People who work on a laptop in bed, on a sofa or on the floor have nowhere good to put it. On the lap it runs hot, sits too low and slides. They need an adjustable laptop stand that folds. It stands over the legs or on a table, sets both height and tilt, cools the laptop and offers a small surface for a mouse on either side. It must fold by hand without tools and go on a shelf. Both sides must be easy to set alike.

The maker presses sheet metal and moulds plastics for household goods. It has no welding shop, and its press line takes coil up to 350 mm wide. Assembly is by hand at benches.

| Need | Target or limit |
|---|---|
| Volume | 100,000 a year |
| Laptop | up to 350 mm wide, 235 mm deep |
| Load on the top | 80 N, spread over the laptop's footprint |
| Height of the top | from 100 mm or less to at least 400 mm |
| Tilt toward the user | level to at least 25°, in steps of 20° or finer |
| Width for the thighs, up to 200 mm above the bed, with the top at 250 mm or more | at least 350 mm |
| Folded, loose parts off | at most 530 × 300 × 65 mm |
| Mass | at most 2.1 kg |
| Finger force to change a setting, top held | at most 25 N |
| Sideways shove on the raised top, 2 kg laptop on it | 15 N, no tipping or damage |
| Mouse surface | at least 120 × 120 mm; 20 N anywhere, 50 N at its middle |
| Cooling supply | one USB port, 5 V, 500 mA |
| Factory cost | at most €20 |

**Design reasoning**

## Where 70 N pulls hardest

A 235 mm deep laptop against a front lip puts its load near the middle of the top. The severe case is a user leaning with 70 N on the rear edge while one leg stands free of the bed, the middle joints set toward the rear. With a pivot 229 mm ahead of that edge, 70 N × 0.229 m = 16 N·m on one joint. I size the locks for this; with the middle joints set toward the user, they would see nearly twice as much.

## 400 mm of lift from a 65 mm package

| Choice | Option | Result |
|---|---|---|
| Support | telescopic uprights | two stages that reach 400 mm are still over 200 mm tall when closed; 100 mm is out of reach |
| | crossed scissor legs | set the height only; tilt needs a second mechanism |
| | **three-link legs at the sides** | the same joints give height, tilt and folding |
| Pivot under the top | mid-depth | links of 112 mm at most, so 267 mm high |
| | **near the front** | links of 210 mm, so 463 mm high |
| Lock | friction clamp | 16 N·m / (0.2 × 15 mm) = 5.3 kN of clamping |
| | single cross pin | about 1 kN on one hole in a moulding |
| | **sliding toothed gear** | the load is shared round 24 teeth |

Each leg has a foot link on the bed and two rising links. The top's height is 19.5 mm (foot joint) + two pitches + 23 mm (upper joint to tray surface), so 400 mm needs a pitch of at least 179 mm. I take 210 mm: the folded link then ends 229.5 mm behind the pivot, level with the tray's rear edge.

The links lie in neighbouring planes 14.5 mm apart and fold side by side. The upper link runs under the tray's edge, which keeps the width down to 479 mm. The price is that the upper joint turns 183° and stops against the tray both ways; the other two turn fully.

## A lock that one finger releases

An acetal gear lies across the split between two housings, 5.2 mm deep in a toothed cup and 3.8 mm in the dial housing. A button pushes it 4.3 mm into the cup, 0.5 mm clear of the dial housing's teeth. Twenty-four teeth give 15° steps. The gear and button stay keyed to the cup, so a pointer on the button reads the angle on 24 ticks, and the second leg is set to match the first.

- **Tooth pressure:** 16 N·m at 15.6 mm radius is 1.0 kN. Over 24 flanks of 3.3 × 1.3 mm that is 10 MPa, or 30 MPa if only a third bear. With the middle joints toward the user, 70 N × 0.439 m = 31 N·m makes it 19 MPa, or 57 MPa on a third, close to the 65 MPa or so at which acetal yields. A 2 kg laptop adds 6 N·m and takes that third to 69 MPa, so the teeth must engage deeper. A lock that slips drops the laptop on the thighs, so it must also hold 37 N·m on test before release.
- **Taper:** the dial half tapers by 4°, so the spring seats it without play. With friction of 0.1 or more (5.7°), torque can't drive the gear out.
- **Spring:** 0.9 mm wire, 10.2 mm mean diameter and 2.5 coils give 2.45 N/mm. That is 10 N locked and 21 N fully pressed.

## Keeping tall legs from rocking sideways

At full height a 15 N shove puts 15 × 0.44 / 2 = 3.3 N·m across each lowest joint. The dial housing therefore runs on a thrust ring of 19.3 mm radius, held down by a steel retainer and a central screw. The screw sees 3.3 N·m / 19.3 mm = 170 N. A wave washer under its head takes up wear. The screw is seated and then backed off 20°, so the setting doesn't depend on the stack of tolerances.

## A tray held only near its front

The tray is a cantilever behind two hubs. I count only sheet as wide as their flanges, 2 × 36 mm. At 2.5 mm thick, the spread load gives 64 MPa: about 57 N of it lies behind the flanges, 84 mm back on average, and 57 N × 84 mm / 75 mm³ = 64 MPa. A lean of 70 N on the rear edge, with both legs bearing, gives 180 MPa, or 200 MPa beside the platform's slots. 5052-H32 typically yields at 190 MPa or so, but is guaranteed only to about 160 MPa, so the tray needs 3 mm sheet (0.16 kg more) or pressed ribs. A 2 mm sheet would see 280 MPa and stay bent.

Mild steel of equal strength would be 2.25 mm thick and weigh 2.1 kg, the whole allowance. The aluminium blank weighs 0.79 kg. It is 282 mm wide, within the press line's coil. Without welding, the hubs bolt to studs clinched in the sheet.

## Air from below, a mouse at either hand

Two 60 mm fans hang under the tray in a cover 21 mm deep, less than the 40 mm that the hubs take. They blow up through slots in the tray. How much cooler a laptop runs has yet to be measured.

The mouse platform hooks through a slot near either side edge. Its steel strip lies on the tray's edge, and its toe bears up underneath. Pushed from below, it swings up and doesn't break.

## What each piece is made of, and how

The cost aim settles the joints: one dial housing, gear and button serve all six, so each of their moulds makes 600,000 pieces a year, and no tooth is machined. All links are one sawn profile.

| Piece (count) | Material | Process | What it asks of the shape |
|---|---|---|---|
| Tray (1) | aluminium 5052-H32 | progressive die, powder coat | one thickness, bends of 2.5 mm inner radius |
| Link (6) | aluminium 6063-T6 | extrude, saw, coat; tabs staked at assembly | constant section |
| Tray hub (2), dial housing (6), base housing (4), foot cap (2) | PA6-GF30 | injection moulding | drafted teeth, cored tangs |
| Gear (6) | acetal | injection moulding | draft both ways from its widest plane |
| Retainer (6) | steel S700MC | blank, tumble, zinc plate | slots wider than the sheet is thick |
| Button (6) | ABS | injection moulding, silver paint | slides for the barbs |
| Spring (6) | spring steel | coil, phosphate, oil | clear of solid when pressed |
| Fan cover, mouse platform (1 each) | ABS | injection moulding | even walls, ribs |
| Platform bracket (1) | steel S355 | progressive die, coat | bends of 1.5 times the thickness |

Glass-filled nylon goes into the hubs, housings and caps, where load is held for hours; the lightly loaded mouldings are cheaper ABS.

Bought: fans, rocker switch, USB-C socket, M4 studs, headed sleeves and cap nuts, M3 standoffs, screws and wave washers.

## Order of assembly

1. Clinch studs and standoffs into the tray.
2. Fit the hubs, sleeves and cap nuts.
3. Press the housings and foot caps into the links and stake the tabs.
4. Build each leg from the tray down: spring, gear, link, retainer, washer, screw, then the button, which snaps in for good.
5. Wire the fans, switch and socket in the open cover, and screw it on.
6. Screw the bracket to the platform and hook it on.

## Check against the brief

| Target | Verdict |
|---|---|
| Volume | not shown: dies, moulds, one extrusion and coiled springs suit it, but mould cavities, cycle times and bench hours must be worked out |
| Laptop | met: 393 mm beside the platform's hook, 261 mm behind the lip |
| 80 N on the top | to be tested; 64 MPa calculated in the tray |
| Height | met: 43 mm folded flat, 463 mm at most |
| Tilt | met: 30° in steps of 15° |
| Thigh width | met: 393 mm between the upper links; the hubs, 348 mm apart, start 207 mm up with the top level and 204 mm up at 30°, with the 250 mm taken above the upper joint |
| Folded size | met: 479 × 270 × 58 mm |
| Mass | met: 1.7 kg, and still inside if it comes out a tenth heavier |
| Finger force | 21 N calculated for the spring alone; whether friction and tolerance stay within the other 4 N is to be tested |
| Sideways shove | to be tested; an empty stand at full height tips at about 8 N |
| Mouse surface | size met, 154 × 142 mm flat; loads to be tested, with 158 MPa calculated in the strip at 50 N |
| USB supply | met: 1.8 W / 5 V = 0.36 A |
| Cost | not costed; shared joint parts, one link profile and ABS serve it, but every piece must be priced before release |

Weak spots I accept, those of the untested lowest joint and the tray apart:

- If one leg carries everything, I estimate that a retainer of S355 in its lowest joint would yield from about 47 N on the tray. The retainer is therefore of S700MC, which yields at 700 MPa and lifts its limit to 47 N × 700 / 355 = 93 N for slightly dearer strip. Before release the whole joint must be tested to match, since the nylon that holds the screw and the retainer may give first. A lean of 70 N on the rear edge puts about 400 MPa in the tray, beside the platform's slot, when one leg carries everything, and bends it for good. That stays open until ribs behind the hubs are worked out.
- Load on the teeth makes the buttons stiff, so the tray must be held while it is set.
- The gear's sliding half leaves 0.8° of play per joint.
- The wave washer has little travel, and creep in the nylon will lower the joint's drag.
- A joint can't be opened without breaking its button.
- The platform must be lifted before the links on its side swing past. It tilts with the tray, so a mouse may slide; the buyer must still say whether that will do. About 30 N on its outer edge tips an empty stand.

design.py (build123d, millimetres) builds the pieces and their assembly, and ends with product, the parts list, where each made piece names the folder of its shop programs. Its other words: bodies: what moves as one, the first standing still; joins: how the copies of a body hold; joints: a tree, each at 0 in the pose drawn; holds_by: the pair that keeps a setting, or hand, or load; stops: copies that meet at the end of a range; springs: their two ends; cables: drawn only; order: each copy with the way it comes from, and how far; show: about six seconds of the product at work; set: formed after fitting; prop: only held or worked on; carries: the load of its use; yearly: how many are made in a year; spec: the ratings, loads, sizes and flows of such a product; turn: leaves its place by turning.

FILE: design.py
"""Folding laptop desk: an aluminium tray on two legs, each with three push-button locking joints."""
import math

from build123d import *


DRAFT, FINE_DRAFT = 1, 0.5  # the fine one on ribs, legs, tangs, posts and teeth
PLAY, PIVOT_PLAY, GAP = 0.2, 0.3, 0.5  # between mouldings; on a pivot's diameter; between pieces that pass each other
UP = (Align.CENTER, Align.CENTER, Align.MIN)
DOWN = (Align.CENTER, Align.CENTER, Align.MAX)

# Legs. Joint A is at the tray, B in the middle, C at the foot link.
PITCH = 210  # pivot to pivot
LINK_SLOPE, TRAY_SLOPE = 30, 15  # every setting is a whole number of 15 degree teeth
SPLIT_Y = 196  # split of joint A: the upper link runs under the tray's edge, and stops against the tray both ways
HUB_R, HUB_T, HUB_EDGE, SHOULDER = 19.5, 13.7, 1.5, 20  # the heads are flush with the coated links; their round edges slide past each other
THRUST = 0.8  # the ring on which a dial housing runs, which keeps the links apart
LAYER = HUB_T + THRUST
LINK_L, LINK_W, LINK_T, LINK_R = PITCH - 2 * SHOULDER, 38, 13.5, 2
BORE_W, BORE_T, BORE_R = 35, 11.3, 1
FLUTES, FLUTE_PITCH, FLUTE_R = 5, 1.8, 0.4
TAB_END, TAB_L, TAB_W, TAB_SINK, TAB_SLIT = 16.5, 4.5, 8, 1.8, 0.2
TANG_L, TANG_WALL, TANG_R = 32, 2, 1.2
TANG_W, TANG_T = BORE_W - 2 * PLAY, BORE_T - 2 * PLAY
CRUSH, CRUSH_R, CRUSH_Y, CRUSH_LEAD = 0.15, 0.8, 15, 3  # six crush ribs stand proud of the bore, and take up the tube's tolerance
WINDOW_W = TAB_W + 1
FINGER_D = 23

# Lock: 24 teeth, 3.8 deep in the dial housing and 5.2 in the cup, 0.5 clear when pressed; the button needs 10 to 21 N
TEETH, ROOT_R, TIP_R, TOOTH_ROOT, TOOTH_TIP = 24, 14.8, 16.3, 2.4, 1.5
TOOTH_TAPER, FLANK_PLAY, LEAD_IN = 4, 0.07, 0.5  # the spring seats the taper in the dial housing; the play in the cup leaves 0.8 degrees
GEAR_OUT, GEAR_WEB, GEAR_RIM, STROKE = 3.8, 1.5, 2, 4.3
GEAR_GATE = TIP_R - 0.4  # one tooth is cut back, so that the gate's vestige on it clears both housings
CUP_DEPTH, SPIGOT_R, REBATE, WALL = 11, 17.8, 1.5, 2
POST_D, POST_FLATS, PILOT_D, PILOT_FLOOR = 9, 8, 3.3, 1.5
LUG_W, LUG_T, LUG_Y, LUG_H = 3.9, 1.8, 3.1, 1.7
RETAINER_D, RETAINER_T, RETAINER_SLOT, WEB_HOLE, WASHER_T = 19.8, 1.5, 6.6, 16.4, 0.5
LEG_X, LEG_T, LEG_W, TONGUE_T, TONGUE_W, BARB, BARB_L = 6.7, 1.4, 5, 1.1, 3, 0.45, 2
GEAR_SLOT_IN, GEAR_SLOT_OUT, RETAINER_SLOT_IN, RETAINER_SLOT_OUT = 5.5, 7.4, 5.8, 8
SPRING_WIRE, SPRING_D, SPRING_COILS, SPRING_FREE = 0.9, 11.1, 2.5, 13.8
MOUTH = PLAY - REBATE  # heights from the cup's rim, locked; here the dial housing's teeth begin and the gear is widest
PUSH = MOUTH + GEAR_WEB
WEB_TOP = PUSH + PIVOT_PLAY + WALL
POST_TOP = WEB_TOP - GAP
SPRING_L = CUP_DEPTH + MOUTH
GEAR_IN = SPRING_L - STROKE

BUTTON_D, BUTTON_RIM, BUTTON_DOME, BUTTON_RECESS = 20, 1.3, 0.8, 0.5
BUTTON_H = LAYER - PIVOT_PLAY - PUSH
BUTTON_GATE = BUTTON_D / 2 - 0.3  # a flat on the rim, down in the well, keeps the gate's vestige off the housing
DIAL_R, TICK_L, TICK_W, TICK_OUT, ENGRAVE = 14, 2.8, 0.6, 1.2, 0.3

# Tray; x runs toward the user from the axis of joint A, z from the underside
TRAY_W, TRAY_D, TRAY_T, TRAY_R = 419, 264, 2.5, 6
TRAY_FRONT, TRAY_RISE, LIP_H, LIP_RETURN = 35, 20.5, 18, 5.5
BEND_R = 2.5
LIP_R = 2  # its pointed ends are rounded, so that they don't cut
SLOT_X, SLOT_IN, SLOT_L, SLOT_W, SLOT_R = -80, 25.5, 40, 8, 1.25

# Tray hub; lengths run inward from the split
HUB_L, HUB_WALL, CORNER_DEPTH = 22, 2.5, 9.5
FLANGE_W, FLANGE_T, FLANGE_FROM, FLANGE_TO, FLANGE_SLOPE = 2 * TRAY_FRONT, 7, 3, 39, 6
STUD_D, STUD_L, STUD_X, STUD_OUTER = 4, 15, 25, 10  # M4 flush studs, clinched in the tray
STUD_INNER, BUSH_D, BUSH_HEAD, STUD_BOSS = 28, 6, 1, 10
HUB_STUDS = [(-STUD_X, STUD_OUTER), (STUD_X, STUD_OUTER), (0, STUD_INNER)]
STUDS = [(x, side * (SPLIT_Y - inward)) for side in (-1, 1) for x, inward in HUB_STUDS]

# Cooling
FAN_X, FAN_Y, FAN_W, FAN_T, FAN_HOLES = -110, 48, 60, 15, 50  # standard 60 mm fan
GRILLE_SLOTS, GRILLE_R, GRILLE_L, GRILLE_W = 12, 21, 16, 4
VENT_D, VENT_PITCH, VENT_COUNT, VENT_ROWS = 4, 14, 16, (-58, -48, 48, 58)
STANDOFF_D, STANDOFF_L = 4.2, 16
COVER_W, COVER_L, COVER_R, BOSS_D, BOSS_H, PEG_D, PEG_H = 76, 170, 6, 7, 4, 4.2, 5
COVER_DEPTH = FAN_T + BOSS_H - GAP
COVER_H = COVER_DEPTH + WALL
SWITCH_X, SWITCH_L, SWITCH_W = 14, 13.5, 8.5  # body of a miniature rocker switch
USB_L, USB_W, USB_DROP = 13.5, 6, 9  # body of a USB-C panel socket
FIXINGS, PEGS = ([(x * FAN_HOLES / 2, y * (FAN_Y + way * FAN_HOLES / 2)) for x in (-1, 1) for y in (-1, 1)] for way in (1, -1))

# Mouse platform; y runs outward from the tray's edge, z from the tray's underside
PAD_L, PAD_W, PAD_T, PAD_R, PAD_GAP, PAD_TOP = 156, 148, 2.5, 10, 6, 15
SKIRT_H, SKIRT_R, NECK_W, NECK_BLEND = 7.5, 4, 52, 16
HEEL_X, HEEL_W = 23.5, 4
STRIP_W, STRIP_T, STRIP_R = 38, 2, 3
STRIP_OUT, JOGGLE, JOGGLE_R, TOE_L, TOE_RISE = 114, 50, 3, 24, 1  # the strip steps down through the slot, and its toe rises to the tray
PAD_RIB_PITCH, PAD_RIB_T, PAD_RIB_FULL = 20, 1.3, 38
PAD_NODE = PAD_RIB_PITCH / math.sin(math.radians(60))
PAD_BOSS_D, PAD_PILOT_D, PAD_PILOT_L, PAD_SCREW_HOLE = 6, 2.35, 8.5, 3.2
PAD_SCREWS = [(side * PAD_NODE / 2, PAD_GAP + row * PAD_RIB_PITCH) for side in (-1, 1) for row in (1, 5)]
PAD_SEAT = TRAY_T + STRIP_T
STEP = PAD_SEAT + TOE_L * math.sin(math.radians(TOE_RISE))
RAMP_TOP = Vector(STEP / 2 / math.tan(math.radians(JOGGLE)) - SLOT_IN, TRAY_T + STRIP_T / 2)  # corners of the strip's middle plane
RAMP_FOOT = Vector(-2 * SLOT_IN - RAMP_TOP.X, RAMP_TOP.Y - STEP)

# Laptop, which the desk only carries
LAPTOP_W, LAPTOP_D, LAPTOP_T, LAPTOP_R, LAPTOP_FOOT = 314, 219, 13, 11, 2
LID_T, LID_LEAN, HINGE_W, KEY = 4, 24, 236, 19


def link_section():
    """Flat tube with fluted edges, in the plane across the link."""
    with BuildSketch() as section:
        RectangleRounded(LINK_W, LINK_T, LINK_R)
        RectangleRounded(BORE_W, BORE_T, BORE_R, mode=Mode.SUBTRACT)
        with GridLocations(LINK_W + FLUTE_R / 2, FLUTE_PITCH, 2, FLUTES):
            Circle(FLUTE_R, mode=Mode.SUBTRACT)
    return section.sketch


def make_link(staked=True):
    """A tab near each end of the inner face is lanced down into the tang's window."""
    tip = LINK_L / 2 - TAB_END
    root, outside, inside = tip + TAB_L, -LINK_T / 2, -BORE_T / 2
    with BuildPart() as link:
        with BuildSketch(Plane.YZ):
            add(link_section())
        extrude(amount=LINK_L / 2, both=True)
        if staked:
            with BuildSketch(Plane.XY):
                with GridLocations(tip + root - TAB_SLIT, 0, 2, 1):
                    Rectangle(TAB_L + TAB_SLIT, TAB_W + 2 * TAB_SLIT)
            extrude(amount=-LINK_T, mode=Mode.SUBTRACT)
            with BuildSketch(Plane.XZ):
                Polygon((root, outside), (root, inside), (tip, inside + TAB_SINK), (tip, outside + TAB_SINK), align=None)
                mirror(about=Plane.YZ)
            extrude(amount=TAB_W / 2, both=True)
    return link.part


def tang_hollows():
    """Three pockets from the tang's tip; the outer two run on into the corners behind the shoulder."""
    tip = Plane((SHOULDER + TANG_L, 0, HUB_T / 2), (0, 1, 0), (-1, 0, 0))
    wide, high = (TANG_W - WINDOW_W) / 2 - 2 * TANG_WALL, TANG_T - 2 * TANG_WALL
    with BuildPart() as hollows:
        with BuildSketch(tip):
            with GridLocations(WINDOW_W + 2 * TANG_WALL + wide, 0, 2, 1):
                RectangleRounded(wide, high, 1.5)
        extrude(amount=TANG_L + SHOULDER / 2 - 1, taper=FINE_DRAFT)
        Cylinder(TIP_R + PLAY + WALL, HUB_T, align=UP, mode=Mode.SUBTRACT)
        with BuildSketch(tip):
            RectangleRounded(WINDOW_W, high, 1.5)
        extrude(amount=TANG_L - TAB_END - 2.5, taper=DRAFT)
    return hollows.part


def link_end():
    """Round-nosed head with its tang along +x; its open side lies at z = 0."""
    root, sunk = Plane((SHOULDER - 1, 0, HUB_T / 2), (0, 1, 0), (1, 0, 0)), 2 * (CRUSH_R - CRUSH)
    with BuildPart() as end:
        with BuildSketch():
            Circle(HUB_R)
            Rectangle(SHOULDER, 2 * HUB_R, align=(Align.MIN, Align.CENTER))
        extrude(amount=HUB_T, taper=DRAFT)
        fillet(end.edges().group_by(Axis.Z)[-1].sort_by(Axis.X)[:-1], HUB_EDGE)
        with BuildSketch(root) as tang:
            Trapezoid(TANG_W, TANG_T / 2, 90 - FINE_DRAFT, align=(Align.CENTER, Align.MIN))
            fillet(tang.vertices().group_by(Axis.Y)[-1], TANG_R)
            mirror(about=Plane.XZ)
        extrude(amount=TANG_L + 1)
        chamfer(end.edges().group_by(Axis.X)[-1], 0.6)
        for start, length, taper in ((0, TANG_L - CRUSH_LEAD, 0), (TANG_L - CRUSH_LEAD, CRUSH_LEAD, 10)):
            with BuildSketch(root.offset(start)):
                with Locations(*GridLocations(BORE_W - sunk, 0, 2, 1).local_locations, *GridLocations(2 * CRUSH_Y, BORE_T - sunk, 2, 2).local_locations):
                    Circle(CRUSH_R)
            extrude(amount=length, taper=taper)
        with BuildSketch(Plane.XY.offset(HUB_T)):
            with Locations((SHOULDER + TAB_END + TAB_SLIT, 0)):
                Rectangle(TAB_END - 0.4, WINDOW_W, align=(Align.MAX, Align.CENTER))
        extrude(amount=-HUB_T, taper=DRAFT, mode=Mode.SUBTRACT)
        add(tang_hollows(), mode=Mode.SUBTRACT)
    return end.part


def teeth(flank=0, tip=0):
    """The gear's outline, grown by the play at its flanks and at its tips and roots."""
    slope = (TOOTH_ROOT - TOOTH_TIP) / 2 / (TIP_R - ROOT_R)
    foot, land = TOOTH_ROOT / 2 + flank + slope / 2, TOOTH_TIP / 2 + flank - slope * tip
    with BuildSketch() as outline:
        Circle(ROOT_R + tip)
        with PolarLocations(0, TEETH):
            Polygon((ROOT_R - 0.5, -foot), (TIP_R + tip, -land), (TIP_R + tip, land), (ROOT_R - 0.5, foot), align=None)
    return outline.sketch


def post_section(play=0):
    """The flats key the gear, so that its slots lie under the retainer's."""
    with BuildSketch() as section:
        Circle(POST_D / 2 + play)
        Rectangle(POST_FLATS + 2 * play, 2 * POST_D, mode=Mode.INTERSECT)
    return section.sketch


def cup(body):
    """Hollows a body into the joint's base: rebate, toothed bore, and centre post with two lugs that key the retainer."""
    with BuildPart() as base:
        add(body)
        with BuildSketch(Plane.XY.offset(REBATE)):
            Circle(SPIGOT_R + PIVOT_PLAY / 2)
        extrude(amount=-REBATE, taper=-DRAFT, mode=Mode.SUBTRACT)
        with BuildSketch(Plane.XY.offset(REBATE)):
            add(teeth(FLANK_PLAY + STROKE * math.tan(math.radians(FINE_DRAFT)), PLAY))
        extrude(amount=CUP_DEPTH - REBATE, taper=FINE_DRAFT, mode=Mode.SUBTRACT)
        with BuildSketch(Plane.XY.offset(CUP_DEPTH)):
            add(post_section())
        extrude(amount=-CUP_DEPTH - POST_TOP, taper=FINE_DRAFT)
        with BuildSketch(Plane.XY.offset(-POST_TOP)):
            with GridLocations(0, 2 * LUG_Y, 1, 2):
                RectangleRounded(LUG_W, LUG_T, 0.6)
        extrude(amount=-LUG_H, taper=FINE_DRAFT)
        with BuildSketch(Plane.XY.offset(-POST_TOP)):
            Circle(PILOT_D / 2)
        extrude(amount=POST_TOP + HUB_T - PILOT_FLOOR, taper=FINE_DRAFT, mode=Mode.SUBTRACT)
    return base.part


def make_base_housing():
    return cup(link_end())


def make_dial_housing():
    """The retainer bears on the floor of the button's well, and presses the thrust ring onto the cup's rim."""
    mouth, floor, well_r, seat = MOUTH - THRUST, WEB_TOP - THRUST, BUTTON_D / 2 + PIVOT_PLAY, GEAR_OUT + GAP
    with BuildPart() as bore:
        with BuildSketch(Plane.XY.offset(mouth)):
            add(teeth(0, PLAY))
        extrude(amount=seat, taper=TOOTH_TAPER)
        extrude(bore.faces().sort_by(Axis.Z)[-1], HUB_T - WALL - mouth - seat, taper=FINE_DRAFT)
    with BuildPart() as dial:
        add(link_end())
        Cylinder(HUB_R - PLAY, THRUST, align=DOWN)
        Cylinder(SPIGOT_R, -mouth, align=DOWN)
        add(bore.part, mode=Mode.SUBTRACT)
        with BuildSketch(Plane.XY.offset(HUB_T - WALL)):
            Circle(well_r + WALL)
        extrude(amount=floor - HUB_T, taper=DRAFT)
        with BuildSketch(Plane.XY.offset(HUB_T)):
            Circle(well_r)
        extrude(amount=floor - HUB_T, taper=FINE_DRAFT, mode=Mode.SUBTRACT)
        Hole(WEB_HOLE / 2)
        with BuildSketch(Plane.XY.offset(HUB_T)):
            Circle(DIAL_R + TICK_W / 2)
            Circle(DIAL_R - TICK_W / 2, mode=Mode.SUBTRACT)
            with PolarLocations(DIAL_R - TICK_L / 2, TEETH):
                Rectangle(TICK_L, TICK_W)
            with PolarLocations(DIAL_R + TICK_OUT / 2, TEETH // 2):
                Rectangle(TICK_OUT, TICK_W)
        extrude(amount=-ENGRAVE, mode=Mode.SUBTRACT)
    return dial.part


def make_foot_cap():
    """Folded, it slides over dial B on its round inner edge, and the hole lets a finger reach the button."""
    with BuildPart() as cap:
        add(link_end())
        fillet(cap.edges().group_by(Axis.Z)[0].sort_by(Axis.X)[:-1], HUB_EDGE)
        with BuildSketch(Plane.XY.offset(HUB_T)):
            Circle(FINGER_D / 2)
        extrude(amount=-HUB_T, taper=DRAFT, mode=Mode.SUBTRACT)
        fillet(cap.faces().sort_by(Axis.Z)[-1].inner_wires().edges(), HUB_EDGE / 2)
        with BuildSketch(Plane.XZ):  # ring groove in the inner face, for even walls
            with Locations(((FINGER_D / 2 + WALL + TIP_R + PLAY) / 2, 0)):
                Trapezoid(TIP_R + PLAY - FINGER_D / 2 - WALL, CUP_DEPTH, 90 - DRAFT, align=(Align.CENTER, Align.MIN))
        revolve(axis=Axis.Z, mode=Mode.SUBTRACT)
    return cap.part


HUB_TOP = Plane((0, TRAY_RISE, 0), (1, 0, 0), (0, -1, 0))


def hub_pockets():
    """Open toward the tray: over and behind the cup, and in the flange round the bolts."""
    rib, side, rim, end, boss = HUB_WALL / 2, HUB_R - WALL, FLANGE_W / 2 - WALL, FLANGE_TO - FLANGE_SLOPE, STUD_BOSS / 2
    shallow = FLANGE_T - HUB_WALL
    rows = [(rib, side, HUB_WALL, CUP_DEPTH, CORNER_DEPTH), (rib, side, HUB_T, HUB_L - HUB_WALL, TRAY_RISE + HUB_R), (boss, side, HUB_L, end, shallow),
            (side + HUB_WALL, rim, STUD_OUTER + boss, end, shallow), (STUD_X + boss, rim, FLANGE_FROM + HUB_WALL, end, shallow)]
    with BuildPart() as pockets:
        for left, right, near, far, depth in rows:
            with BuildSketch(HUB_TOP):
                with Locations((0, (near + far) / 2)), GridLocations(left + right, 0, 2, 1):
                    RectangleRounded(right - left, far - near, 0.8)
            extrude(amount=depth, taper=DRAFT)
        Cylinder(TIP_R + PLAY + WALL, HUB_T - 1, align=UP, mode=Mode.SUBTRACT)
        with BuildSketch():
            Circle(side)
            Rectangle(FLANGE_W, TRAY_RISE, align=(Align.CENTER, Align.MIN))
        extrude(amount=FLANGE_TO, mode=Mode.INTERSECT)
    return pockets.part


def make_tray_hub():
    """Base of joint A, on a ribbed flange whose front is flush with the lip; +y is toward the tray."""
    under = TRAY_RISE - FLANGE_T
    with BuildPart() as hub:
        with BuildSketch():
            Circle(HUB_R)
            Trapezoid(2 * (HUB_R + TRAY_RISE * math.tan(math.radians(DRAFT))), TRAY_RISE, 90 + DRAFT, align=(Align.CENTER, Align.MIN))
        extrude(amount=HUB_L)
        draft(hub.faces().sort_by(Axis.Z)[-1], HUB_TOP, DRAFT)
        with BuildSketch(HUB_TOP):
            with Locations((0, FLANGE_FROM)):
                RectangleRounded(FLANGE_W, FLANGE_TO - FLANGE_FROM, 1, align=(Align.CENTER, Align.MIN))
        extrude(amount=FLANGE_T, taper=DRAFT)
        with BuildSketch(Plane.YZ):
            Polygon((under, FLANGE_TO - FLANGE_SLOPE), (under + FLANGE_SLOPE, FLANGE_TO), (under, FLANGE_TO), align=None)
        extrude(amount=FLANGE_W, both=True, mode=Mode.SUBTRACT)
        add(hub_pockets(), mode=Mode.SUBTRACT)
        with BuildSketch(HUB_TOP):
            with Locations(*HUB_STUDS):
                Circle((BUSH_D + PLAY) / 2)
        extrude(amount=FLANGE_T, taper=FINE_DRAFT, mode=Mode.SUBTRACT)
    return cup(hub.part)


def make_gear():
    """Widest at z = 0, under its web; the tapered half locks in the dial housing, and the two slots take the button's barbs."""
    with BuildPart() as gear:
        with BuildSketch():
            add(teeth())
            with Locations((GEAR_GATE, 0)):
                Rectangle(TIP_R, TOOTH_ROOT, align=(Align.MIN, Align.CENTER), mode=Mode.SUBTRACT)
        extrude(amount=GEAR_OUT - LEAD_IN, taper=TOOTH_TAPER)
        extrude(gear.faces().sort_by(Axis.Z)[-1], LEAD_IN, taper=30)
        extrude(gear.faces().sort_by(Axis.Z)[0], GEAR_IN, taper=FINE_DRAFT)
        for face, depth in ((GEAR_OUT, GEAR_WEB - GEAR_OUT), (-GEAR_IN, GEAR_IN)):
            with BuildSketch(Plane.XY.offset(face)):
                Circle(ROOT_R - GEAR_RIM)
            extrude(amount=depth, taper=DRAFT, mode=Mode.SUBTRACT)
        with BuildSketch():
            add(post_section(PLAY))
            with GridLocations(GEAR_SLOT_IN + GEAR_SLOT_OUT, 0, 2, 1):
                Rectangle(GEAR_SLOT_OUT - GEAR_SLOT_IN, TONGUE_W + PIVOT_PLAY)
        extrude(amount=GEAR_WEB, mode=Mode.SUBTRACT)
    return gear.part


def make_retainer():
    """Steel disc, keyed on the post's lugs. The screw is seated and backed off 20 degrees, which leaves its wave washer just flat
    whatever the stack: the joint has no end play, and drags with 0.6 N m."""
    with BuildPart() as retainer:
        with BuildSketch():
            Circle(RETAINER_D / 2)
            RectangleRounded(LUG_W + PLAY, 2 * LUG_Y + LUG_T + PLAY, RETAINER_T / 2, mode=Mode.SUBTRACT)
            with GridLocations(RETAINER_SLOT_IN + RETAINER_SLOT_OUT, 0, 2, 1):
                SlotOverall(RETAINER_SLOT, RETAINER_SLOT_OUT - RETAINER_SLOT_IN, rotation=90, mode=Mode.SUBTRACT)
        extrude(amount=RETAINER_T)
    return retainer.part


def make_button():
    """Its legs' shoulders, at z = 0, push the gear. The crown lies just under the dial's face, so that the next link passes over it."""
    top, r, catch = BUTTON_H, BUTTON_D / 2, -GEAR_WEB - PLAY
    under, inner, outer, barb = top - BUTTON_DOME - BUTTON_RIM, LEG_X - TONGUE_T / 2, LEG_X + TONGUE_T / 2, GEAR_SLOT_OUT + BARB
    dome_r = (r**2 + BUTTON_DOME**2) / (2 * BUTTON_DOME)
    with BuildPart() as button:
        with BuildSketch(Plane.XZ):
            with BuildLine():
                Polyline((0, top), (0, under + BUTTON_RECESS), (3, under + BUTTON_RECESS), (5, under), (r, under), (r, top - BUTTON_DOME))
                RadiusArc((r, top - BUTTON_DOME), (0, top), -dome_r)
            make_face()
        revolve(axis=Axis.Z)
        split(bisect_by=Plane.ZX.offset(BUTTON_GATE), keep=Keep.BOTTOM)
        with BuildSketch(Plane.XY.offset(under)):
            with GridLocations(2 * LEG_X, 0, 2, 1):
                Rectangle(LEG_T, LEG_W)
        extrude(amount=-under, taper=FINE_DRAFT)
        with BuildSketch(Plane.XZ):
            Polygon((inner, 0), (inner + 0.1, catch - BARB_L), (outer - 0.2, catch - BARB_L), (barb, catch - 0.3),
                    (barb, catch), (outer, catch), (outer, 0), align=None)
            mirror(about=Plane.YZ)
        extrude(amount=TONGUE_W / 2, both=True)
        with BuildSketch(Plane.XY.offset(top - BUTTON_DOME + 0.1)):  # pointer
            with Locations((-0.6 * r, 0)):
                RegularPolygon(2, 3, rotation=180)
        extrude(amount=BUTTON_DOME, mode=Mode.SUBTRACT)
    return button.part

def make_spring():
    with BuildPart() as spring:
        Cylinder(SPRING_D / 2, SPRING_L, align=UP)
        Hole(SPRING_D / 2 - SPRING_WIRE)
    return spring.part


def grilles():
    """A ring of slots over each fan."""
    with BuildSketch() as slots:
        with GridLocations(0, 2 * FAN_Y, 1, 2), PolarLocations(GRILLE_R, GRILLE_SLOTS):
            SlotOverall(GRILLE_L, GRILLE_W)
    return slots.sketch

def make_tray():
    rear, inner, outer = TRAY_FRONT - TRAY_D, TRAY_FRONT - TRAY_T, TRAY_FRONT + LIP_RETURN
    with BuildPart() as tray:
        with BuildSketch(Plane.XZ) as section:
            Polygon((rear, 0), (TRAY_FRONT, 0), (TRAY_FRONT, LIP_H - TRAY_T), (outer, LIP_H - TRAY_T),
                    (outer, LIP_H), (inner, LIP_H), (inner, TRAY_T), (rear, TRAY_T), align=None)
            for corner, radius in (((TRAY_FRONT, 0), BEND_R + TRAY_T), ((inner, TRAY_T), BEND_R),
                                   ((inner, LIP_H), BEND_R + TRAY_T), ((TRAY_FRONT, LIP_H - TRAY_T), BEND_R)):
                fillet(section.vertices().sort_by_distance(corner)[0], radius)
        extrude(amount=TRAY_W / 2, both=True)
        fillet(tray.edges().filter_by(Axis.Z).group_by(Axis.X)[0], TRAY_R)
        fillet(tray.edges().filter_by(Axis.Z).group_by(Axis.X)[-1], LIP_R)
        with BuildSketch():
            with Locations((SLOT_X, 0)), GridLocations(0, TRAY_W - 2 * SLOT_IN, 1, 2):
                RectangleRounded(SLOT_L, SLOT_W, SLOT_R)
            with Locations(*STUDS):
                Circle(STUD_D / 2)
            with Locations((FAN_X, 0)):
                add(grilles())
                with Locations(*FIXINGS):
                    Circle(STANDOFF_D / 2)
                with Locations(*[(x, 0) for x in VENT_ROWS]), GridLocations(0, VENT_PITCH, 1, VENT_COUNT):
                    Circle(VENT_D / 2)
        extrude(amount=TRAY_T, mode=Mode.SUBTRACT)
    return tray.part


def make_fan_cover():
    """Its rim, at z = 0, stays clear of the tray, so that the screws clamp the fans between its bosses and the tray."""
    with BuildPart() as cover:
        with BuildSketch():
            RectangleRounded(COVER_W, COVER_L, COVER_R)
        extrude(amount=-COVER_H, taper=DRAFT)
        fillet(cover.edges().group_by(Axis.Z)[0], 1.4 * WALL)
        with BuildSketch():
            RectangleRounded(COVER_W - 2 * WALL, COVER_L - 2 * WALL, COVER_R - WALL)
        extrude(amount=-COVER_DEPTH, taper=DRAFT, mode=Mode.SUBTRACT)
        fillet(cover.edges(Select.LAST).group_by(Axis.Z)[0], 0.4 * WALL)
        for places, diameter, foot, high in ((FIXINGS + PEGS, BOSS_D, 0, BOSS_H), (PEGS, PEG_D, BOSS_H, PEG_H)):
            with BuildSketch(Plane.XY.offset(foot - COVER_DEPTH)):
                with Locations(*places):
                    Circle(diameter / 2)
            extrude(amount=high, taper=DRAFT)
        with Locations(*[(x, y, -COVER_H) for x, y in PEGS]):  # cored for even walls
            Cylinder(1.7, BOSS_H, align=UP, mode=Mode.SUBTRACT)
        with BuildSketch():
            add(grilles())
            with Locations(*FIXINGS):
                Circle(1.7)
            with Locations((SWITCH_X, 0)):
                Rectangle(SWITCH_L + PLAY, SWITCH_W + PLAY)
        extrude(amount=-COVER_H, mode=Mode.SUBTRACT)
        with BuildSketch(Plane.YZ):
            with Locations((0, -USB_DROP)):
                Rectangle(USB_L + PLAY, USB_W + PLAY)
        extrude(amount=-COVER_W, mode=Mode.SUBTRACT)
    return cover.part


def platform_body():
    """The platform's outer form, down to the bracket."""
    with BuildPart() as body:
        with BuildSketch() as plan:
            with Locations((0, PAD_GAP)):
                Rectangle(PAD_L, PAD_W, align=(Align.CENTER, Align.MIN))
            fillet(plan.vertices().group_by(Axis.Y)[-1], PAD_R)
        extrude(amount=PAD_TOP, taper=3)
        fillet(body.edges().group_by(Axis.Z)[-1].sort_by(Axis.Y)[0], SKIRT_R)
    return body.part


def pad_ribs():
    """A framed grid of triangles, stiff against twisting, that runs out toward the free edges; the bracket's screws stand at four nodes."""
    under, wide, deep, middle = PAD_TOP - PAD_T, 6 * PAD_NODE, 6 * PAD_RIB_PITCH, (0, PAD_GAP + 4 * PAD_RIB_PITCH)
    with BuildPart() as ribs:
        with BuildSketch():
            with Locations(middle):
                Rectangle(wide + PAD_RIB_T, deep + PAD_RIB_T)
            with Locations((0, PAD_GAP + PAD_RIB_T)), GridLocations(2 * (PAD_NODE + PAD_RIB_T), 0, 2, 1):  # ties to the neck
                Rectangle(PAD_RIB_T, PAD_RIB_PITCH, align=(Align.CENTER, Align.MIN))
            with Locations(*PAD_SCREWS):
                Circle(PAD_BOSS_D / 2)
        extrude(amount=under, taper=-FINE_DRAFT)
        with BuildSketch():
            with Locations(middle):
                Rectangle(wide - PAD_RIB_T, deep - PAD_RIB_T)
                with PolarLocations(0, 3), GridLocations(0, PAD_RIB_PITCH, 1, 9):
                    Rectangle(2 * PAD_L, PAD_RIB_T, mode=Mode.SUBTRACT)
            with Locations(*PAD_SCREWS):
                Circle(PAD_BOSS_D / 2, mode=Mode.SUBTRACT)
        extrude(amount=under, taper=FINE_DRAFT, mode=Mode.SUBTRACT)
        with BuildSketch():  # the bracket's bed runs from node to node, so that no rib ends in a feather edge
            Rectangle(2 * (PAD_NODE + PLAY), STRIP_OUT + 1, align=(Align.CENTER, Align.MIN))
        extrude(amount=PAD_SEAT, taper=DRAFT, mode=Mode.SUBTRACT)
        with BuildSketch(Plane.XZ):
            Polygon((PAD_RIB_FULL, 0), (PAD_L / 2, 0), (PAD_L / 2, under - PAD_T), align=None)
            mirror(about=Plane.YZ)
        extrude(amount=-PAD_GAP - PAD_W, mode=Mode.SUBTRACT)
        with BuildSketch(Plane.YZ):
            Polygon((STRIP_OUT, 0), (PAD_GAP + PAD_W, 0), (PAD_GAP + PAD_W, under - PAD_T), align=None)
        extrude(amount=PAD_L, both=True, mode=Mode.SUBTRACT)
    return ribs.part


def make_mouse_platform():
    under, edge = PAD_TOP - PAD_T, PAD_TOP - SKIRT_H
    with BuildPart() as platform:
        add(platform_body())
        with BuildSketch(Plane.YZ) as room:
            with Locations((PAD_GAP + PAD_T, 0)):
                Trapezoid(2 * PAD_W, under, 87, align=Align.MIN)
            fillet(room.vertices().group_by(Axis.Y)[-1], SKIRT_R - PAD_T)
        extrude(amount=PAD_L, both=True, mode=Mode.SUBTRACT)
        with BuildSketch(Plane.XZ):  # the skirt sweeps down to a neck in the middle
            with BuildLine():
                Polyline((NECK_W / 2, 0), (PAD_L, 0), (PAD_L, edge), (NECK_W / 2 + NECK_BLEND, edge))
                TangentArc((NECK_W / 2 + NECK_BLEND, edge), (NECK_W / 2, 0), tangent=(-1, 0))
            make_face()
            mirror(about=Plane.YZ)
        extrude(amount=-PAD_W, mode=Mode.SUBTRACT)
        add(pad_ribs())
        with BuildSketch():  # two heels butt on the tray's edge, and keep the platform square
            with Locations((0, PLAY)), GridLocations(2 * HEEL_X, 0, 2, 1):
                Rectangle(HEEL_W, PAD_GAP + 1, align=(Align.CENTER, Align.MIN))
        extrude(amount=TRAY_T, taper=DRAFT)
        with BuildSketch():
            Rectangle(STRIP_W + 2 * PIVOT_PLAY, 2 * PAD_GAP, align=(Align.CENTER, Align.MIN))
        extrude(amount=PAD_SEAT, taper=DRAFT, mode=Mode.SUBTRACT)
        with BuildSketch(Plane.XY.offset(PAD_SEAT)):
            with Locations(*PAD_SCREWS):
                Circle(PAD_PILOT_D / 2)
        extrude(amount=PAD_PILOT_L, taper=FINE_DRAFT, mode=Mode.SUBTRACT)
    return platform.part


def make_platform_bracket():
    """Hooked through the slot from above and swung down: the strip lies on the tray's edge, and the toe bears up under the tray."""
    with BuildPart() as bracket:
        with BuildSketch(Plane.YZ):
            with BuildLine():
                FilletPolyline((STRIP_OUT, RAMP_TOP.Y), RAMP_TOP, RAMP_FOOT, RAMP_FOOT + Vector(-TOE_L, 0).rotate(Axis.Z, -TOE_RISE), radius=JOGGLE_R + STRIP_T / 2)
            trace(line_width=STRIP_T)
        extrude(amount=STRIP_W / 2, both=True)
        corners = bracket.edges().filter_by(Axis.Z, tolerance=2 * TOE_RISE).group_by(Axis.Y)
        fillet(corners[0] + corners[-1], STRIP_R)
        with Locations(*PAD_SCREWS):
            Hole(PAD_SCREW_HOLE / 2)
    return bracket.part


def pan_screw(d, length, head_d, head_h, point):
    with BuildPart() as screw:
        with BuildSketch(Plane.XZ) as half:
            Polygon((0, -length), (max(d / 2 - point / 2, 0.3), -length), (d / 2, point - length), (d / 2, 0),
                    (head_d / 2, 0), (head_d / 2, head_h), (0, head_h), align=None)
            fillet(half.vertices().sort_by_distance((head_d, head_h))[0], 0.45 * head_h)
        revolve(axis=Axis.Z)
        with Locations((0, 0, head_h)), PolarLocations(0, 2, angular_range=180):
            Box(d, d / 5, head_h, mode=Mode.SUBTRACT)
    return screw.part


def make_joint_screw():
    return pan_screw(3.9, 16, 7.4, 3.2, 3.1)


def make_platform_screw():
    return pan_screw(2.9, 9.5, 5.5, 2.4, 2.3)


def make_wave_washer():
    with BuildPart() as washer:
        Cylinder(4.5, WASHER_T, align=UP)
        Hole(2.15)
    return washer.part


def make_hub_stud():
    with BuildPart() as stud:
        Cylinder(STUD_D / 2, STUD_L, align=UP)
        chamfer(stud.edges().group_by(Axis.Z)[-1], 0.45)
    return stud.part


def make_hub_bush():
    """The nut clamps it to the tray, so that no plastic is crushed; its head holds the flange."""
    with BuildPart() as bush:
        Cylinder(BUSH_D / 2, FLANGE_T, align=DOWN)
        Cylinder(4.5, BUSH_HEAD, align=UP)
        Hole(2.15)
    return bush.part


def make_cap_nut():
    with BuildPart() as nut:
        Cylinder(3.3, 8, align=UP)
        fillet(nut.edges().group_by(Axis.Z)[-1], 3.1)
        with BuildSketch():
            RegularPolygon(3.5, 6, major_radius=False)
        extrude(amount=3.2)
        Cylinder(STUD_D / 2, 5.5, align=UP, mode=Mode.SUBTRACT)
    return nut.part


def make_cover_screw():
    return pan_screw(3, 12, 5.6, 2.4, 0.4)


def make_standoff():
    with BuildPart() as standoff:
        Cylinder(STANDOFF_D / 2, STANDOFF_L, align=UP)
        Hole(1.5)
    return standoff.part


def make_fan_frame():
    """The outlet, with the motor's struts, lies at z = 0."""
    with BuildPart() as frame:
        with BuildSketch():
            RectangleRounded(FAN_W, FAN_W, 4)
            Circle(FAN_W / 2 - 1.2, mode=Mode.SUBTRACT)
            with GridLocations(FAN_HOLES, FAN_HOLES, 2, 2):
                Circle(2.25, mode=Mode.SUBTRACT)
        extrude(amount=-FAN_T)
        with BuildSketch():
            Circle(13)
            with PolarLocations(FAN_W / 4, 4, 45):
                Rectangle(FAN_W / 2, 3)
        extrude(amount=-2)
    return frame.part


def make_fan_rotor():
    with BuildPart() as rotor:
        with Locations((0, 0, -FAN_T / 2 - 0.5)):
            Cylinder(13, FAN_T - 3.4)
            with PolarLocations(18.5, 7):
                Box(17, 12, 0.8, rotation=(40, 0, 0))
    return rotor.part


def panel_unit(long, wide):
    """The panel's face lies at z = 0; a sprung wing at each end catches behind it, and two tags stand on its back."""
    with BuildPart() as unit:
        Box(long, wide, 9, align=DOWN)
        Box(long + 1.5, wide + 2, 1.5, align=UP)
        with BuildSketch(Plane.XZ):
            with Locations((0, -WALL)):
                Trapezoid(long + 1.2, 5, 83, align=(Align.CENTER, Align.MIN), rotation=180)
        extrude(amount=2, both=True)
        with Locations((0, 0, -9)), GridLocations(6, 0, 2, 1):
            Box(0.6, 3.6, 4, align=DOWN)
    return unit.part


def make_switch_body():
    with BuildPart() as switch:
        add(panel_unit(SWITCH_L, SWITCH_W))
        Box(11.4, 6.9, 8, mode=Mode.SUBTRACT)
    return switch.part


def make_switch_rocker():
    with BuildPart() as rocker:
        with BuildSketch(Plane.XZ):
            Polygon((-5, -1.5), (5, -1.5), (5, 2), (0, 2.6), (-4, 4), align=None)
        extrude(amount=3.35, both=True)
    return rocker.part


def make_power_socket():
    with BuildPart() as socket:
        add(panel_unit(USB_L, USB_W))
        with BuildSketch(Plane.XY.offset(1.5)):  # USB Type-C receptacle and its tongue
            SlotOverall(8.34, 2.56)
            Rectangle(6.69, 0.7, mode=Mode.SUBTRACT)
        extrude(amount=-6.2, mode=Mode.SUBTRACT)
    return socket.part


def make_laptop_base():
    """x runs from the hinge toward the user, z from the deck."""
    with BuildPart() as base:
        with BuildSketch():
            RectangleRounded(LAPTOP_D, LAPTOP_W, LAPTOP_R, align=(Align.MIN, Align.CENTER))
        extrude(amount=LAPTOP_FOOT - LAPTOP_T)
        chamfer(base.edges().group_by(Axis.Z)[0], 3)
        with Locations((LAPTOP_D / 2, 0, -LAPTOP_T)), GridLocations(LAPTOP_D - 40, LAPTOP_W - 40, 2, 2):  # feet
            Cylinder(7, LAPTOP_FOOT, align=UP)
        Box(26, HINGE_W, 2 * LAPTOP_T, mode=Mode.SUBTRACT)
        with Locations((174, 0)):  # touch pad
            Box(76, 105, 1, mode=Mode.SUBTRACT)
        with Locations((LAPTOP_D, 0)):  # thumb notch
            Box(7, 50, 5, mode=Mode.SUBTRACT)
        with BuildSketch(Plane.XZ.offset(LAPTOP_W / 2)):  # ports
            for x, wide in ((23, 16), (43, 8), (57, 8), (74, 13), (90, 4.1)):
                with Locations((x, -4.5)):
                    RectangleRounded(wide, 4.5, 2 if wide < 5 else 1)
        extrude(amount=-6, mode=Mode.SUBTRACT)
    return base.part


def make_laptop_keys():
    rows = [(27, 9, [14.5 / 14] * 14), (42, 15, [1] * 13 + [1.5]), (60.5, 15, [1.5] + [1] * 13), (79, 15, [1.75] + [1] * 11 + [1.75]),
            (97.5, 15, [2.25] + [1] * 10 + [2.25]), (117, 17, [1, 1, 1, 1.25, 5, 1.25, 1, 1, 1, 1])]
    with BuildPart() as keys:
        with BuildSketch():
            add([Pos(x, KEY * (sum(row[:i]) + (wide - sum(row)) / 2)) * RectangleRounded(deep, KEY * wide - 3.5, 1.5, mode=Mode.PRIVATE)
                 for x, deep, row in rows for i, wide in enumerate(row)])
        extrude(amount=1)
    return keys.part


def make_laptop_lid():
    """x runs up from the hinge, z toward the back."""
    with BuildPart() as lid:
        with BuildSketch():
            RectangleRounded(LAPTOP_D, LAPTOP_W, LAPTOP_R, align=(Align.MIN, Align.CENTER))
        extrude(amount=LID_T)
        fillet(lid.edges().group_by(Axis.Z)[-1], LID_T - 1)
    return lid.part


def make_laptop_screen():
    with BuildPart() as screen:
        with BuildSketch():
            with Locations((LAPTOP_D / 2, 0)):
                RectangleRounded(LAPTOP_D - 2, LAPTOP_W - 2, LAPTOP_R - 1)
        extrude(amount=-1)
        with Locations((LAPTOP_D / 2 + 3, 0, -1)):
            Box(183, 290, 0.6, mode=Mode.SUBTRACT)
        with Locations((5, 0, -5.5)):  # hinge barrel
            Cylinder(5, HINGE_W - 1, rotation=(90, 0, 0))
    return screen.part


# Places. Each list of six runs through the left leg's joints A, B, C, then the right leg's.
RUN, LIFT = PITCH * math.cos(math.radians(LINK_SLOPE)), PITCH * math.sin(math.radians(LINK_SLOPE))
PIVOTS = [Vector(PITCH / 2, 0, HUB_R + 2 * LIFT), Vector(PITCH / 2 - RUN, 0, HUB_R + LIFT), Vector(PITCH / 2, 0, HUB_R), Vector(-PITCH / 2, 0, HUB_R)]
TRAY = Pos(PIVOTS[0]) * Rot(0, TRAY_SLOPE, 0) * Pos(0, 0, TRAY_RISE)
FORWARD, NORMAL = Plane(TRAY).x_dir, Plane(TRAY).z_dir
FLIP = Rot(180, 0, 0)
SIDES = (-1, 1)
STATIONS = [(side, k) for side in SIDES for k in range(3)]
JOINTS = [Plane(PIVOTS[k] + (0, side * (SPLIT_Y + k * LAYER), 0), PIVOTS[k - 1] - PIVOTS[k] if k else -FORWARD, (0, side, 0)).location for side, k in STATIONS]
DIALS = [Plane(PIVOTS[k] + (0, side * (SPLIT_Y + k * LAYER + THRUST), 0), PIVOTS[k + 1] - PIVOTS[k], (0, side, 0)).location for side, k in STATIONS]
BOLTS = [TRAY * Pos(x, y) * FLIP for x, y in STUDS]
COVER = TRAY * Pos(FAN_X, 0, -GAP)
FANS = [TRAY * Pos(FAN_X, side * FAN_Y, 0) for side in SIDES]
SWITCH = COVER * Pos(SWITCH_X, 0, -COVER_H) * FLIP
SOCKET = COVER * Pos(-COVER_W / 2, 0, 0) * Rot(0, -90 - DRAFT, 0) * Pos(-USB_DROP, 0, 0) * Rot(0, 0, 90)
PLATFORM = TRAY * Pos(SLOT_X, TRAY_W / 2, 0)
LAPTOP = TRAY * Pos(TRAY_FRONT - TRAY_T - LAPTOP_D, 0, TRAY_T + LAPTOP_T)
LID = LAPTOP * Pos(2, 0, -10) * Rot(0, -90 - LID_LEAN, 0) * Pos(0, 0, 3)

if __name__ == "__main__":
    link, dial, base, cap, hub = make_link(), make_dial_housing(), make_base_housing(), make_foot_cap(), make_tray_hub()
    gear, spring, retainer, button = make_gear(), make_spring(), make_retainer(), make_button()
    assembly = Compound(children=[
        TRAY * make_tray(),  # Tray-1
        *[at * Pos(0, 0, -TRAY_T) * make_hub_stud() for at in BOLTS],  # Hub stud
        *[at * Pos(0, 0, FLANGE_T) * make_hub_bush() for at in BOLTS],  # Hub bush
        *[at * Pos(0, 0, FLANGE_T + BUSH_HEAD) * make_cap_nut() for at in BOLTS],  # Cap nut
        *[Plane(PIVOTS[0] + (0, side * SPLIT_Y, 0), FORWARD * side, (0, -side, 0)).location * hub for side in SIDES],  # Tray hub
        *[at * Pos(PITCH / 2, 0, HUB_T / 2) * link for at in DIALS],  # Link
        *[at * dial for at in DIALS],  # Dial housing
        *[at * FLIP * base for at in JOINTS[1:3] + JOINTS[4:]],  # Base housing
        *[at * Pos(PITCH, 0, 0) * Rot(0, 0, 180) * cap for at in DIALS[2::3]],  # Foot cap
        *[at * Pos(0, 0, -CUP_DEPTH) * spring for at in JOINTS],  # Spring
        *[at * Pos(0, 0, MOUTH) * gear for at in JOINTS],  # Gear
        *[at * Pos(0, 0, WEB_TOP) * retainer for at in JOINTS],  # Retainer
        *[at * Pos(0, 0, WEB_TOP + RETAINER_T) * make_wave_washer() for at in JOINTS],  # Wave washer
        *[at * Pos(0, 0, WEB_TOP + RETAINER_T + WASHER_T) * make_joint_screw() for at in JOINTS],  # Joint screw
        *[at * Pos(0, 0, PUSH) * button for at in JOINTS],  # Button
        *[TRAY * Pos(FAN_X + x, y, TRAY_T) * FLIP * make_standoff() for x, y in FIXINGS],  # Standoff
        *[at * make_fan_frame() for at in FANS],  # Fan frame
        *[at * make_fan_rotor() for at in FANS],  # Fan rotor
        COVER * make_fan_cover(),  # Fan cover-1
        *[COVER * Pos(x, y, -COVER_H) * FLIP * make_cover_screw() for x, y in FIXINGS],  # Cover screw
        SWITCH * make_switch_body(),  # Switch body-1
        SWITCH * make_switch_rocker(),  # Switch rocker-1
        SOCKET * make_power_socket(),  # Power socket-1
        PLATFORM * make_platform_bracket(),  # Platform bracket-1
        PLATFORM * make_mouse_platform(),  # Mouse platform-1
        *[PLATFORM * Pos(x, y, TRAY_T) * FLIP * make_platform_screw() for x, y in PAD_SCREWS],  # Platform screw
        LAPTOP * make_laptop_base(),  # Laptop base-1
        LAPTOP * make_laptop_keys(),  # Laptop keys-1
        LID * make_laptop_lid(),  # Laptop lid-1
        LID * make_laptop_screen(),  # Laptop screen-1
    ])


def copies(name, count):
    return [f"{name}-{n + 1}" for n in range(count)]


def put(names, way, travel):
    return {"put": names, "from": way, "travel": travel}


def wire(colour, *points):
    """A lead inside the fan cover, through points given from the middle of the cover's rim."""
    spots = [(COVER * Pos(p)).position for p in points]
    ways = [(spots[min(i + 1, len(spots) - 1)] - spots[max(i - 1, 0)]).normalized() for i in range(len(spots))]
    return {"d": 1.2, "finish": f"{colour} plastic", "through": [["tray", spot, way] for spot, way in zip(spots, ways)]}


def both(kind, joint, value, seconds):
    """The same move on the left and the right leg, a hand on each."""
    return {"move": {f"{side} {kind} {joint}": value for side in ("left", "right")}, "seconds": seconds}


LAPTOP_PIECES = ["Laptop base-1", "Laptop keys-1", "Laptop lid-1", "Laptop screen-1"]
CUPS = ["Tray hub-1", "Base housing-1", "Base housing-2", "Tray hub-2", "Base housing-3", "Base housing-4"]
LINK_ENDS = ["Base housing-1", "Base housing-2", "Foot cap-1", "Base housing-3", "Base housing-4", "Foot cap-2"]
SHUT, OPEN = -LINK_SLOPE - TRAY_SLOPE - 0.3, 180 - LINK_SLOPE - TRAY_SLOPE + 2.8  # joint A: the upper link meets the tray's underside, or its front bend
HOOK = {"at": (PLATFORM * Pos(0, -SLOT_IN, TRAY_T / 2)).position, "axis": FORWARD}
UPRIGHT, RAISED = 90, 108  # the platform lifts out when upright; further on, its strip leans on the slot's edges

bodies = {
    "left foot link": [],
    "tray": ["Tray-1", *copies("Hub stud", 6), *copies("Hub bush", 6), *copies("Cap nut", 6), *copies("Tray hub", 2), *copies("Standoff", 4),
             *copies("Fan frame", 2), "Fan cover-1", *copies("Cover screw", 4), "Switch body-1", "Power socket-1", *LAPTOP_PIECES],
    "platform": ["Platform bracket-1", "Mouse platform-1", *copies("Platform screw", 4)],
    "left fan": ["Fan rotor-1"], "right fan": ["Fan rotor-2"], "rocker": ["Switch rocker-1"],
}
joins, joints, stops, springs, leg_order = [], [], [], [], []

for n, ((side, k), at, cup_copy, end_copy) in enumerate(zip(STATIONS, JOINTS, CUPS, LINK_ENDS), 1):
    leg, out = "left" if side < 0 else "right", [0, side, 0]
    above, below = ["tray", f"{leg} upper link", f"{leg} middle link", f"{leg} foot link"][k:k + 2]
    hinge, push, along = f"{leg} joint {'ABC'[k]}", f"{leg} button {'ABC'[k]}", (PIVOTS[k + 1] - PIVOTS[k]).normalized()
    clear = {"platform": RAISED} if side > 0 and k < 2 else {}  # the platform is lifted before these links swing past it
    bodies[above] += [f"Spring-{n}", f"Retainer-{n}", f"Wave washer-{n}", f"Joint screw-{n}"]
    bodies[below] = [f"Link-{n}", f"Dial housing-{n}", end_copy]
    bodies[push] = [f"Gear-{n}", f"Button-{n}"]
    joins += [[f"Link-{n}", plug, how] for plug in (f"Dial housing-{n}", end_copy) for how in ("press", "stake")]  # the crush ribs carry the bending, the tab the pull
    joins += [[f"Button-{n}", f"Gear-{n}", "snap"]]
    joints += [
        {"name": hinge, "type": "hinge", "on": below if side < 0 else above, "moves": above if side < 0 else below, "at": at.position,
         "axis": [0, -side * (-1) ** k, 0], "after": {**clear, push: STROKE}, "holds_by": [f"Gear-{n}", f"Dial housing-{n}"], "lifted": True,
         **({} if k else {"range": [SHUT, OPEN]})},
        {"name": push, "type": "slide", "on": above, "moves": push, "at": at.position, "axis": [0, -side, 0], "range": [0, STROKE]}]
    stops += [{"joint": push, "at": 0, "between": [f"Gear-{n}", f"Dial housing-{n}"]}, {"joint": push, "at": STROKE, "between": [f"Gear-{n}", cup_copy]}]
    stops += [{"joint": hinge, "at": angle, "between": [name, "Tray-1"]} for angle, name in ((SHUT, end_copy), (OPEN, f"Link-{n}")) if k == 0]
    springs += [{"copy": f"Spring-{n}", "from": [above, (at * Pos(0, 0, -CUP_DEPTH)).position], "to": [push, (at * Pos(0, 0, MOUTH)).position]}]
    leg_order += [
        {"group": below, "steps": [{"put": [f"Link-{n}"]}, put([f"Dial housing-{n}"], -along, 40), put([end_copy], along, 40)]},
        *[put([name], out, 25) for name in (f"Spring-{n}", f"Gear-{n}", f"@{below}", f"Retainer-{n}", f"Wave washer-{n}", f"Joint screw-{n}", f"Button-{n}")]]

product = {
    "name": "Folding laptop desk",
    "yearly": 100000,
    "pieces": {
        "Tray": {"folder": "tray", "material": "aluminium 5052-H32", "finish": "black paint"},
        "Link": {"folder": "link", "material": "aluminium 6063-T6", "finish": "black paint", "set": True},
        "Tray hub": {"folder": "tray_hub", "material": "PA6-GF30", "finish": "black plastic"},
        "Dial housing": {"folder": "dial_housing", "material": "PA6-GF30", "finish": "black plastic"},
        "Base housing": {"folder": "base_housing", "material": "PA6-GF30", "finish": "black plastic"},
        "Foot cap": {"folder": "foot_cap", "material": "PA6-GF30", "finish": "black plastic"},
        "Gear": {"folder": "gear", "material": "acetal (POM)", "finish": "white plastic"},
        "Retainer": {"folder": "retainer", "material": "structural steel S700MC", "finish": "zinc steel"},
        "Button": {"folder": "button", "material": "ABS", "finish": "#e4e5e7 paint"},
        "Spring": {"folder": "spring", "material": "spring steel", "finish": "blackened steel"},
        "Fan cover": {"folder": "fan_cover", "material": "ABS", "finish": "black plastic"},
        "Mouse platform": {"folder": "mouse_platform", "material": "ABS", "finish": "#333333 plastic"},
        "Platform bracket": {"folder": "platform_bracket", "material": "structural steel S355", "finish": "black paint"},
        "Joint screw": {"bought": "TAPPING 3.9x16"},
        "Wave washer": {"bought": "DIN137 M4"},
        "Platform screw": {"bought": "TAPPING 2.9x9.5"},
        "Hub stud": {"bought": f"STUD M{STUD_D}x{STUD_L}", "finish": "black paint"},
        "Hub bush": {"bought": f"headed compression limiter M{STUD_D}, {BUSH_D} x {FLANGE_T}", "material": "mild steel S235", "finish": "blackened steel", "grams": 1.1},
        "Cap nut": {"bought": f"DIN1587 M{STUD_D}", "finish": "blackened steel"},
        "Cover screw": {"bought": "ISO7045 M3x12", "finish": "blackened steel"},  # bought with a locking patch on the thread
        "Standoff": {"bought": f"STANDOFF M3x{STANDOFF_L}"},
        "Power socket": {"bought": "snap-in USB-C power socket, 5 V 3 A, with its 5k1 resistors", "finish": "black plastic", "material": "PA6", "grams": 2},
        "Fan frame": {"bought": "brushless fan 60 x 60 x 15, 5 V 0.9 W", "finish": "black plastic", "material": "PBT-GF30", "grams": 21},
        "Fan rotor": {"bought": "brushless fan 60 x 60 x 15, 5 V 0.9 W", "finish": "black plastic", "material": "PBT-GF30", "grams": 14},
        "Switch body": {"bought": "snap-in rocker switch 15 x 10, 3 A", "finish": "black plastic", "material": "PA6", "grams": 2},
        "Switch rocker": {"bought": "snap-in rocker switch 15 x 10, 3 A", "finish": "black plastic", "material": "PA6", "grams": 0.4},
        "Laptop base": {"bought": "13 inch laptop", "prop": True, "finish": "#cfd0d2 paint", "grams": 1100},
        "Laptop keys": {"bought": "13 inch laptop", "prop": True, "finish": "black plastic", "grams": 30},
        "Laptop lid": {"bought": "13 inch laptop", "prop": True, "finish": "#cfd0d2 paint", "grams": 250},
        "Laptop screen": {"bought": "13 inch laptop", "prop": True, "finish": "black plastic", "grams": 190},
    },
    "bodies": bodies,
    "joins": [
        *joins,
        *[[name, "Tray-1", "press"] for name in copies("Hub stud", 6) + copies("Standoff", 4)],  # self-clinching
        *[[name, "Fan cover-1", "snap"] for name in ("Switch body-1", "Power socket-1")],
        ["Laptop base-1", "Tray-1", "rests"],  # against the lip; it is taken off before the tray is turned steeply
    ],
    "joints": [
        *joints,
        {"name": "platform", "type": "hinge", "on": "tray", "moves": "platform", **HOOK, "range": [0, RAISED]},
        {"name": "switch", "type": "hinge", "on": "tray", "moves": "rocker", "at": SWITCH.position, "axis": [0, 1, 0], "range": [0, 15], "holds_by": ["Switch rocker-1", "Switch body-1"]},
        *[{"name": name, "type": "hinge", "on": "tray", "moves": name, "at": at.position, "axis": NORMAL} for name, at in zip(("left fan", "right fan"), FANS)],
    ],
    "stops": [*stops, *[{"joint": "platform", "at": angle, "between": ["Platform bracket-1", "Tray-1"]} for angle in (0, RAISED)]],
    "springs": springs,
    "cables": [  # socket, switch, then both fans in parallel; any USB-C lead feeds it
        wire("red", (-25, 3, -USB_DROP), (-6, 0, -7.5), (SWITCH_X - 3, 0, -8.5)),
        *[wire("red", (SWITCH_X + 3, side, -8.5), (SWITCH_X + 4, 9 * side, -7), (SWITCH_X + 4, side * (FAN_Y - FAN_W / 2), -5)) for side in SIDES],
        *[wire("black", (-25, -3, side - USB_DROP), (-6, 8 * side, -11), (SWITCH_X, side * (FAN_Y - FAN_W / 2), -8)) for side in SIDES],
    ],
    "order": [
        {"put": ["Tray-1"]},
        put(copies("Hub stud", 6) + copies("Standoff", 4), NORMAL, 20),
        *[put(copies(name, count), -NORMAL, 20) for name, count in (("Tray hub", 2), ("Hub bush", 6), ("Cap nut", 6))],
        *leg_order,
        {"group": "cover", "steps": [  # wired while it lies open
            {"put": ["Fan cover-1"]}, put(["Power socket-1"], Plane(SOCKET).z_dir, 20),
            put(["Switch body-1", "Switch rocker-1"], -NORMAL, 20), *[put([f"Fan frame-{n}", f"Fan rotor-{n}"], NORMAL, 25) for n in (1, 2)]]},
        put(["@cover"], -NORMAL, 25),
        put(copies("Cover screw", 4), -NORMAL, 15),
        {"group": "platform", "steps": [{"put": ["Mouse platform-1"]}, put(["Platform bracket-1"], -NORMAL, 15), put(copies("Platform screw", 4), -NORMAL, 15)]},
        {**put(["@platform"], NORMAL, 40), "turn": {**HOOK, "angle": UPRIGHT}},
        put(LAPTOP_PIECES, NORMAL, 40),
    ],
    "show": [
        *[move for joint, angle in (("A", 15), ("B", 30), ("C", 15))
          for move in (both("button", joint, STROKE, 0.3), both("joint", joint, angle, 0.9), both("button", joint, 0, 0.2))],
        {"move": {"switch": 15}, "seconds": 0.3},
        {"move": {"left fan": 1440, "right fan": 1440}, "seconds": 1.5, "steady": True},
    ],
    "carries": [{"on": ["Tray-1"], "newtons": 80}],
    "spec": {"grams": 1700, "volts": 5, "watts": 1.8, "loads": [
        {"on": "Mouse platform-1", "newtons": 50},  # at its middle; a resting hand may lie anywhere, and is worst on the outer corner
        {"on": "Mouse platform-1", "newtons": 20, "at": (PLATFORM * Pos(PAD_L / 2 - PAD_R, PAD_GAP + PAD_W - PAD_R, PAD_TOP)).position}]},
}
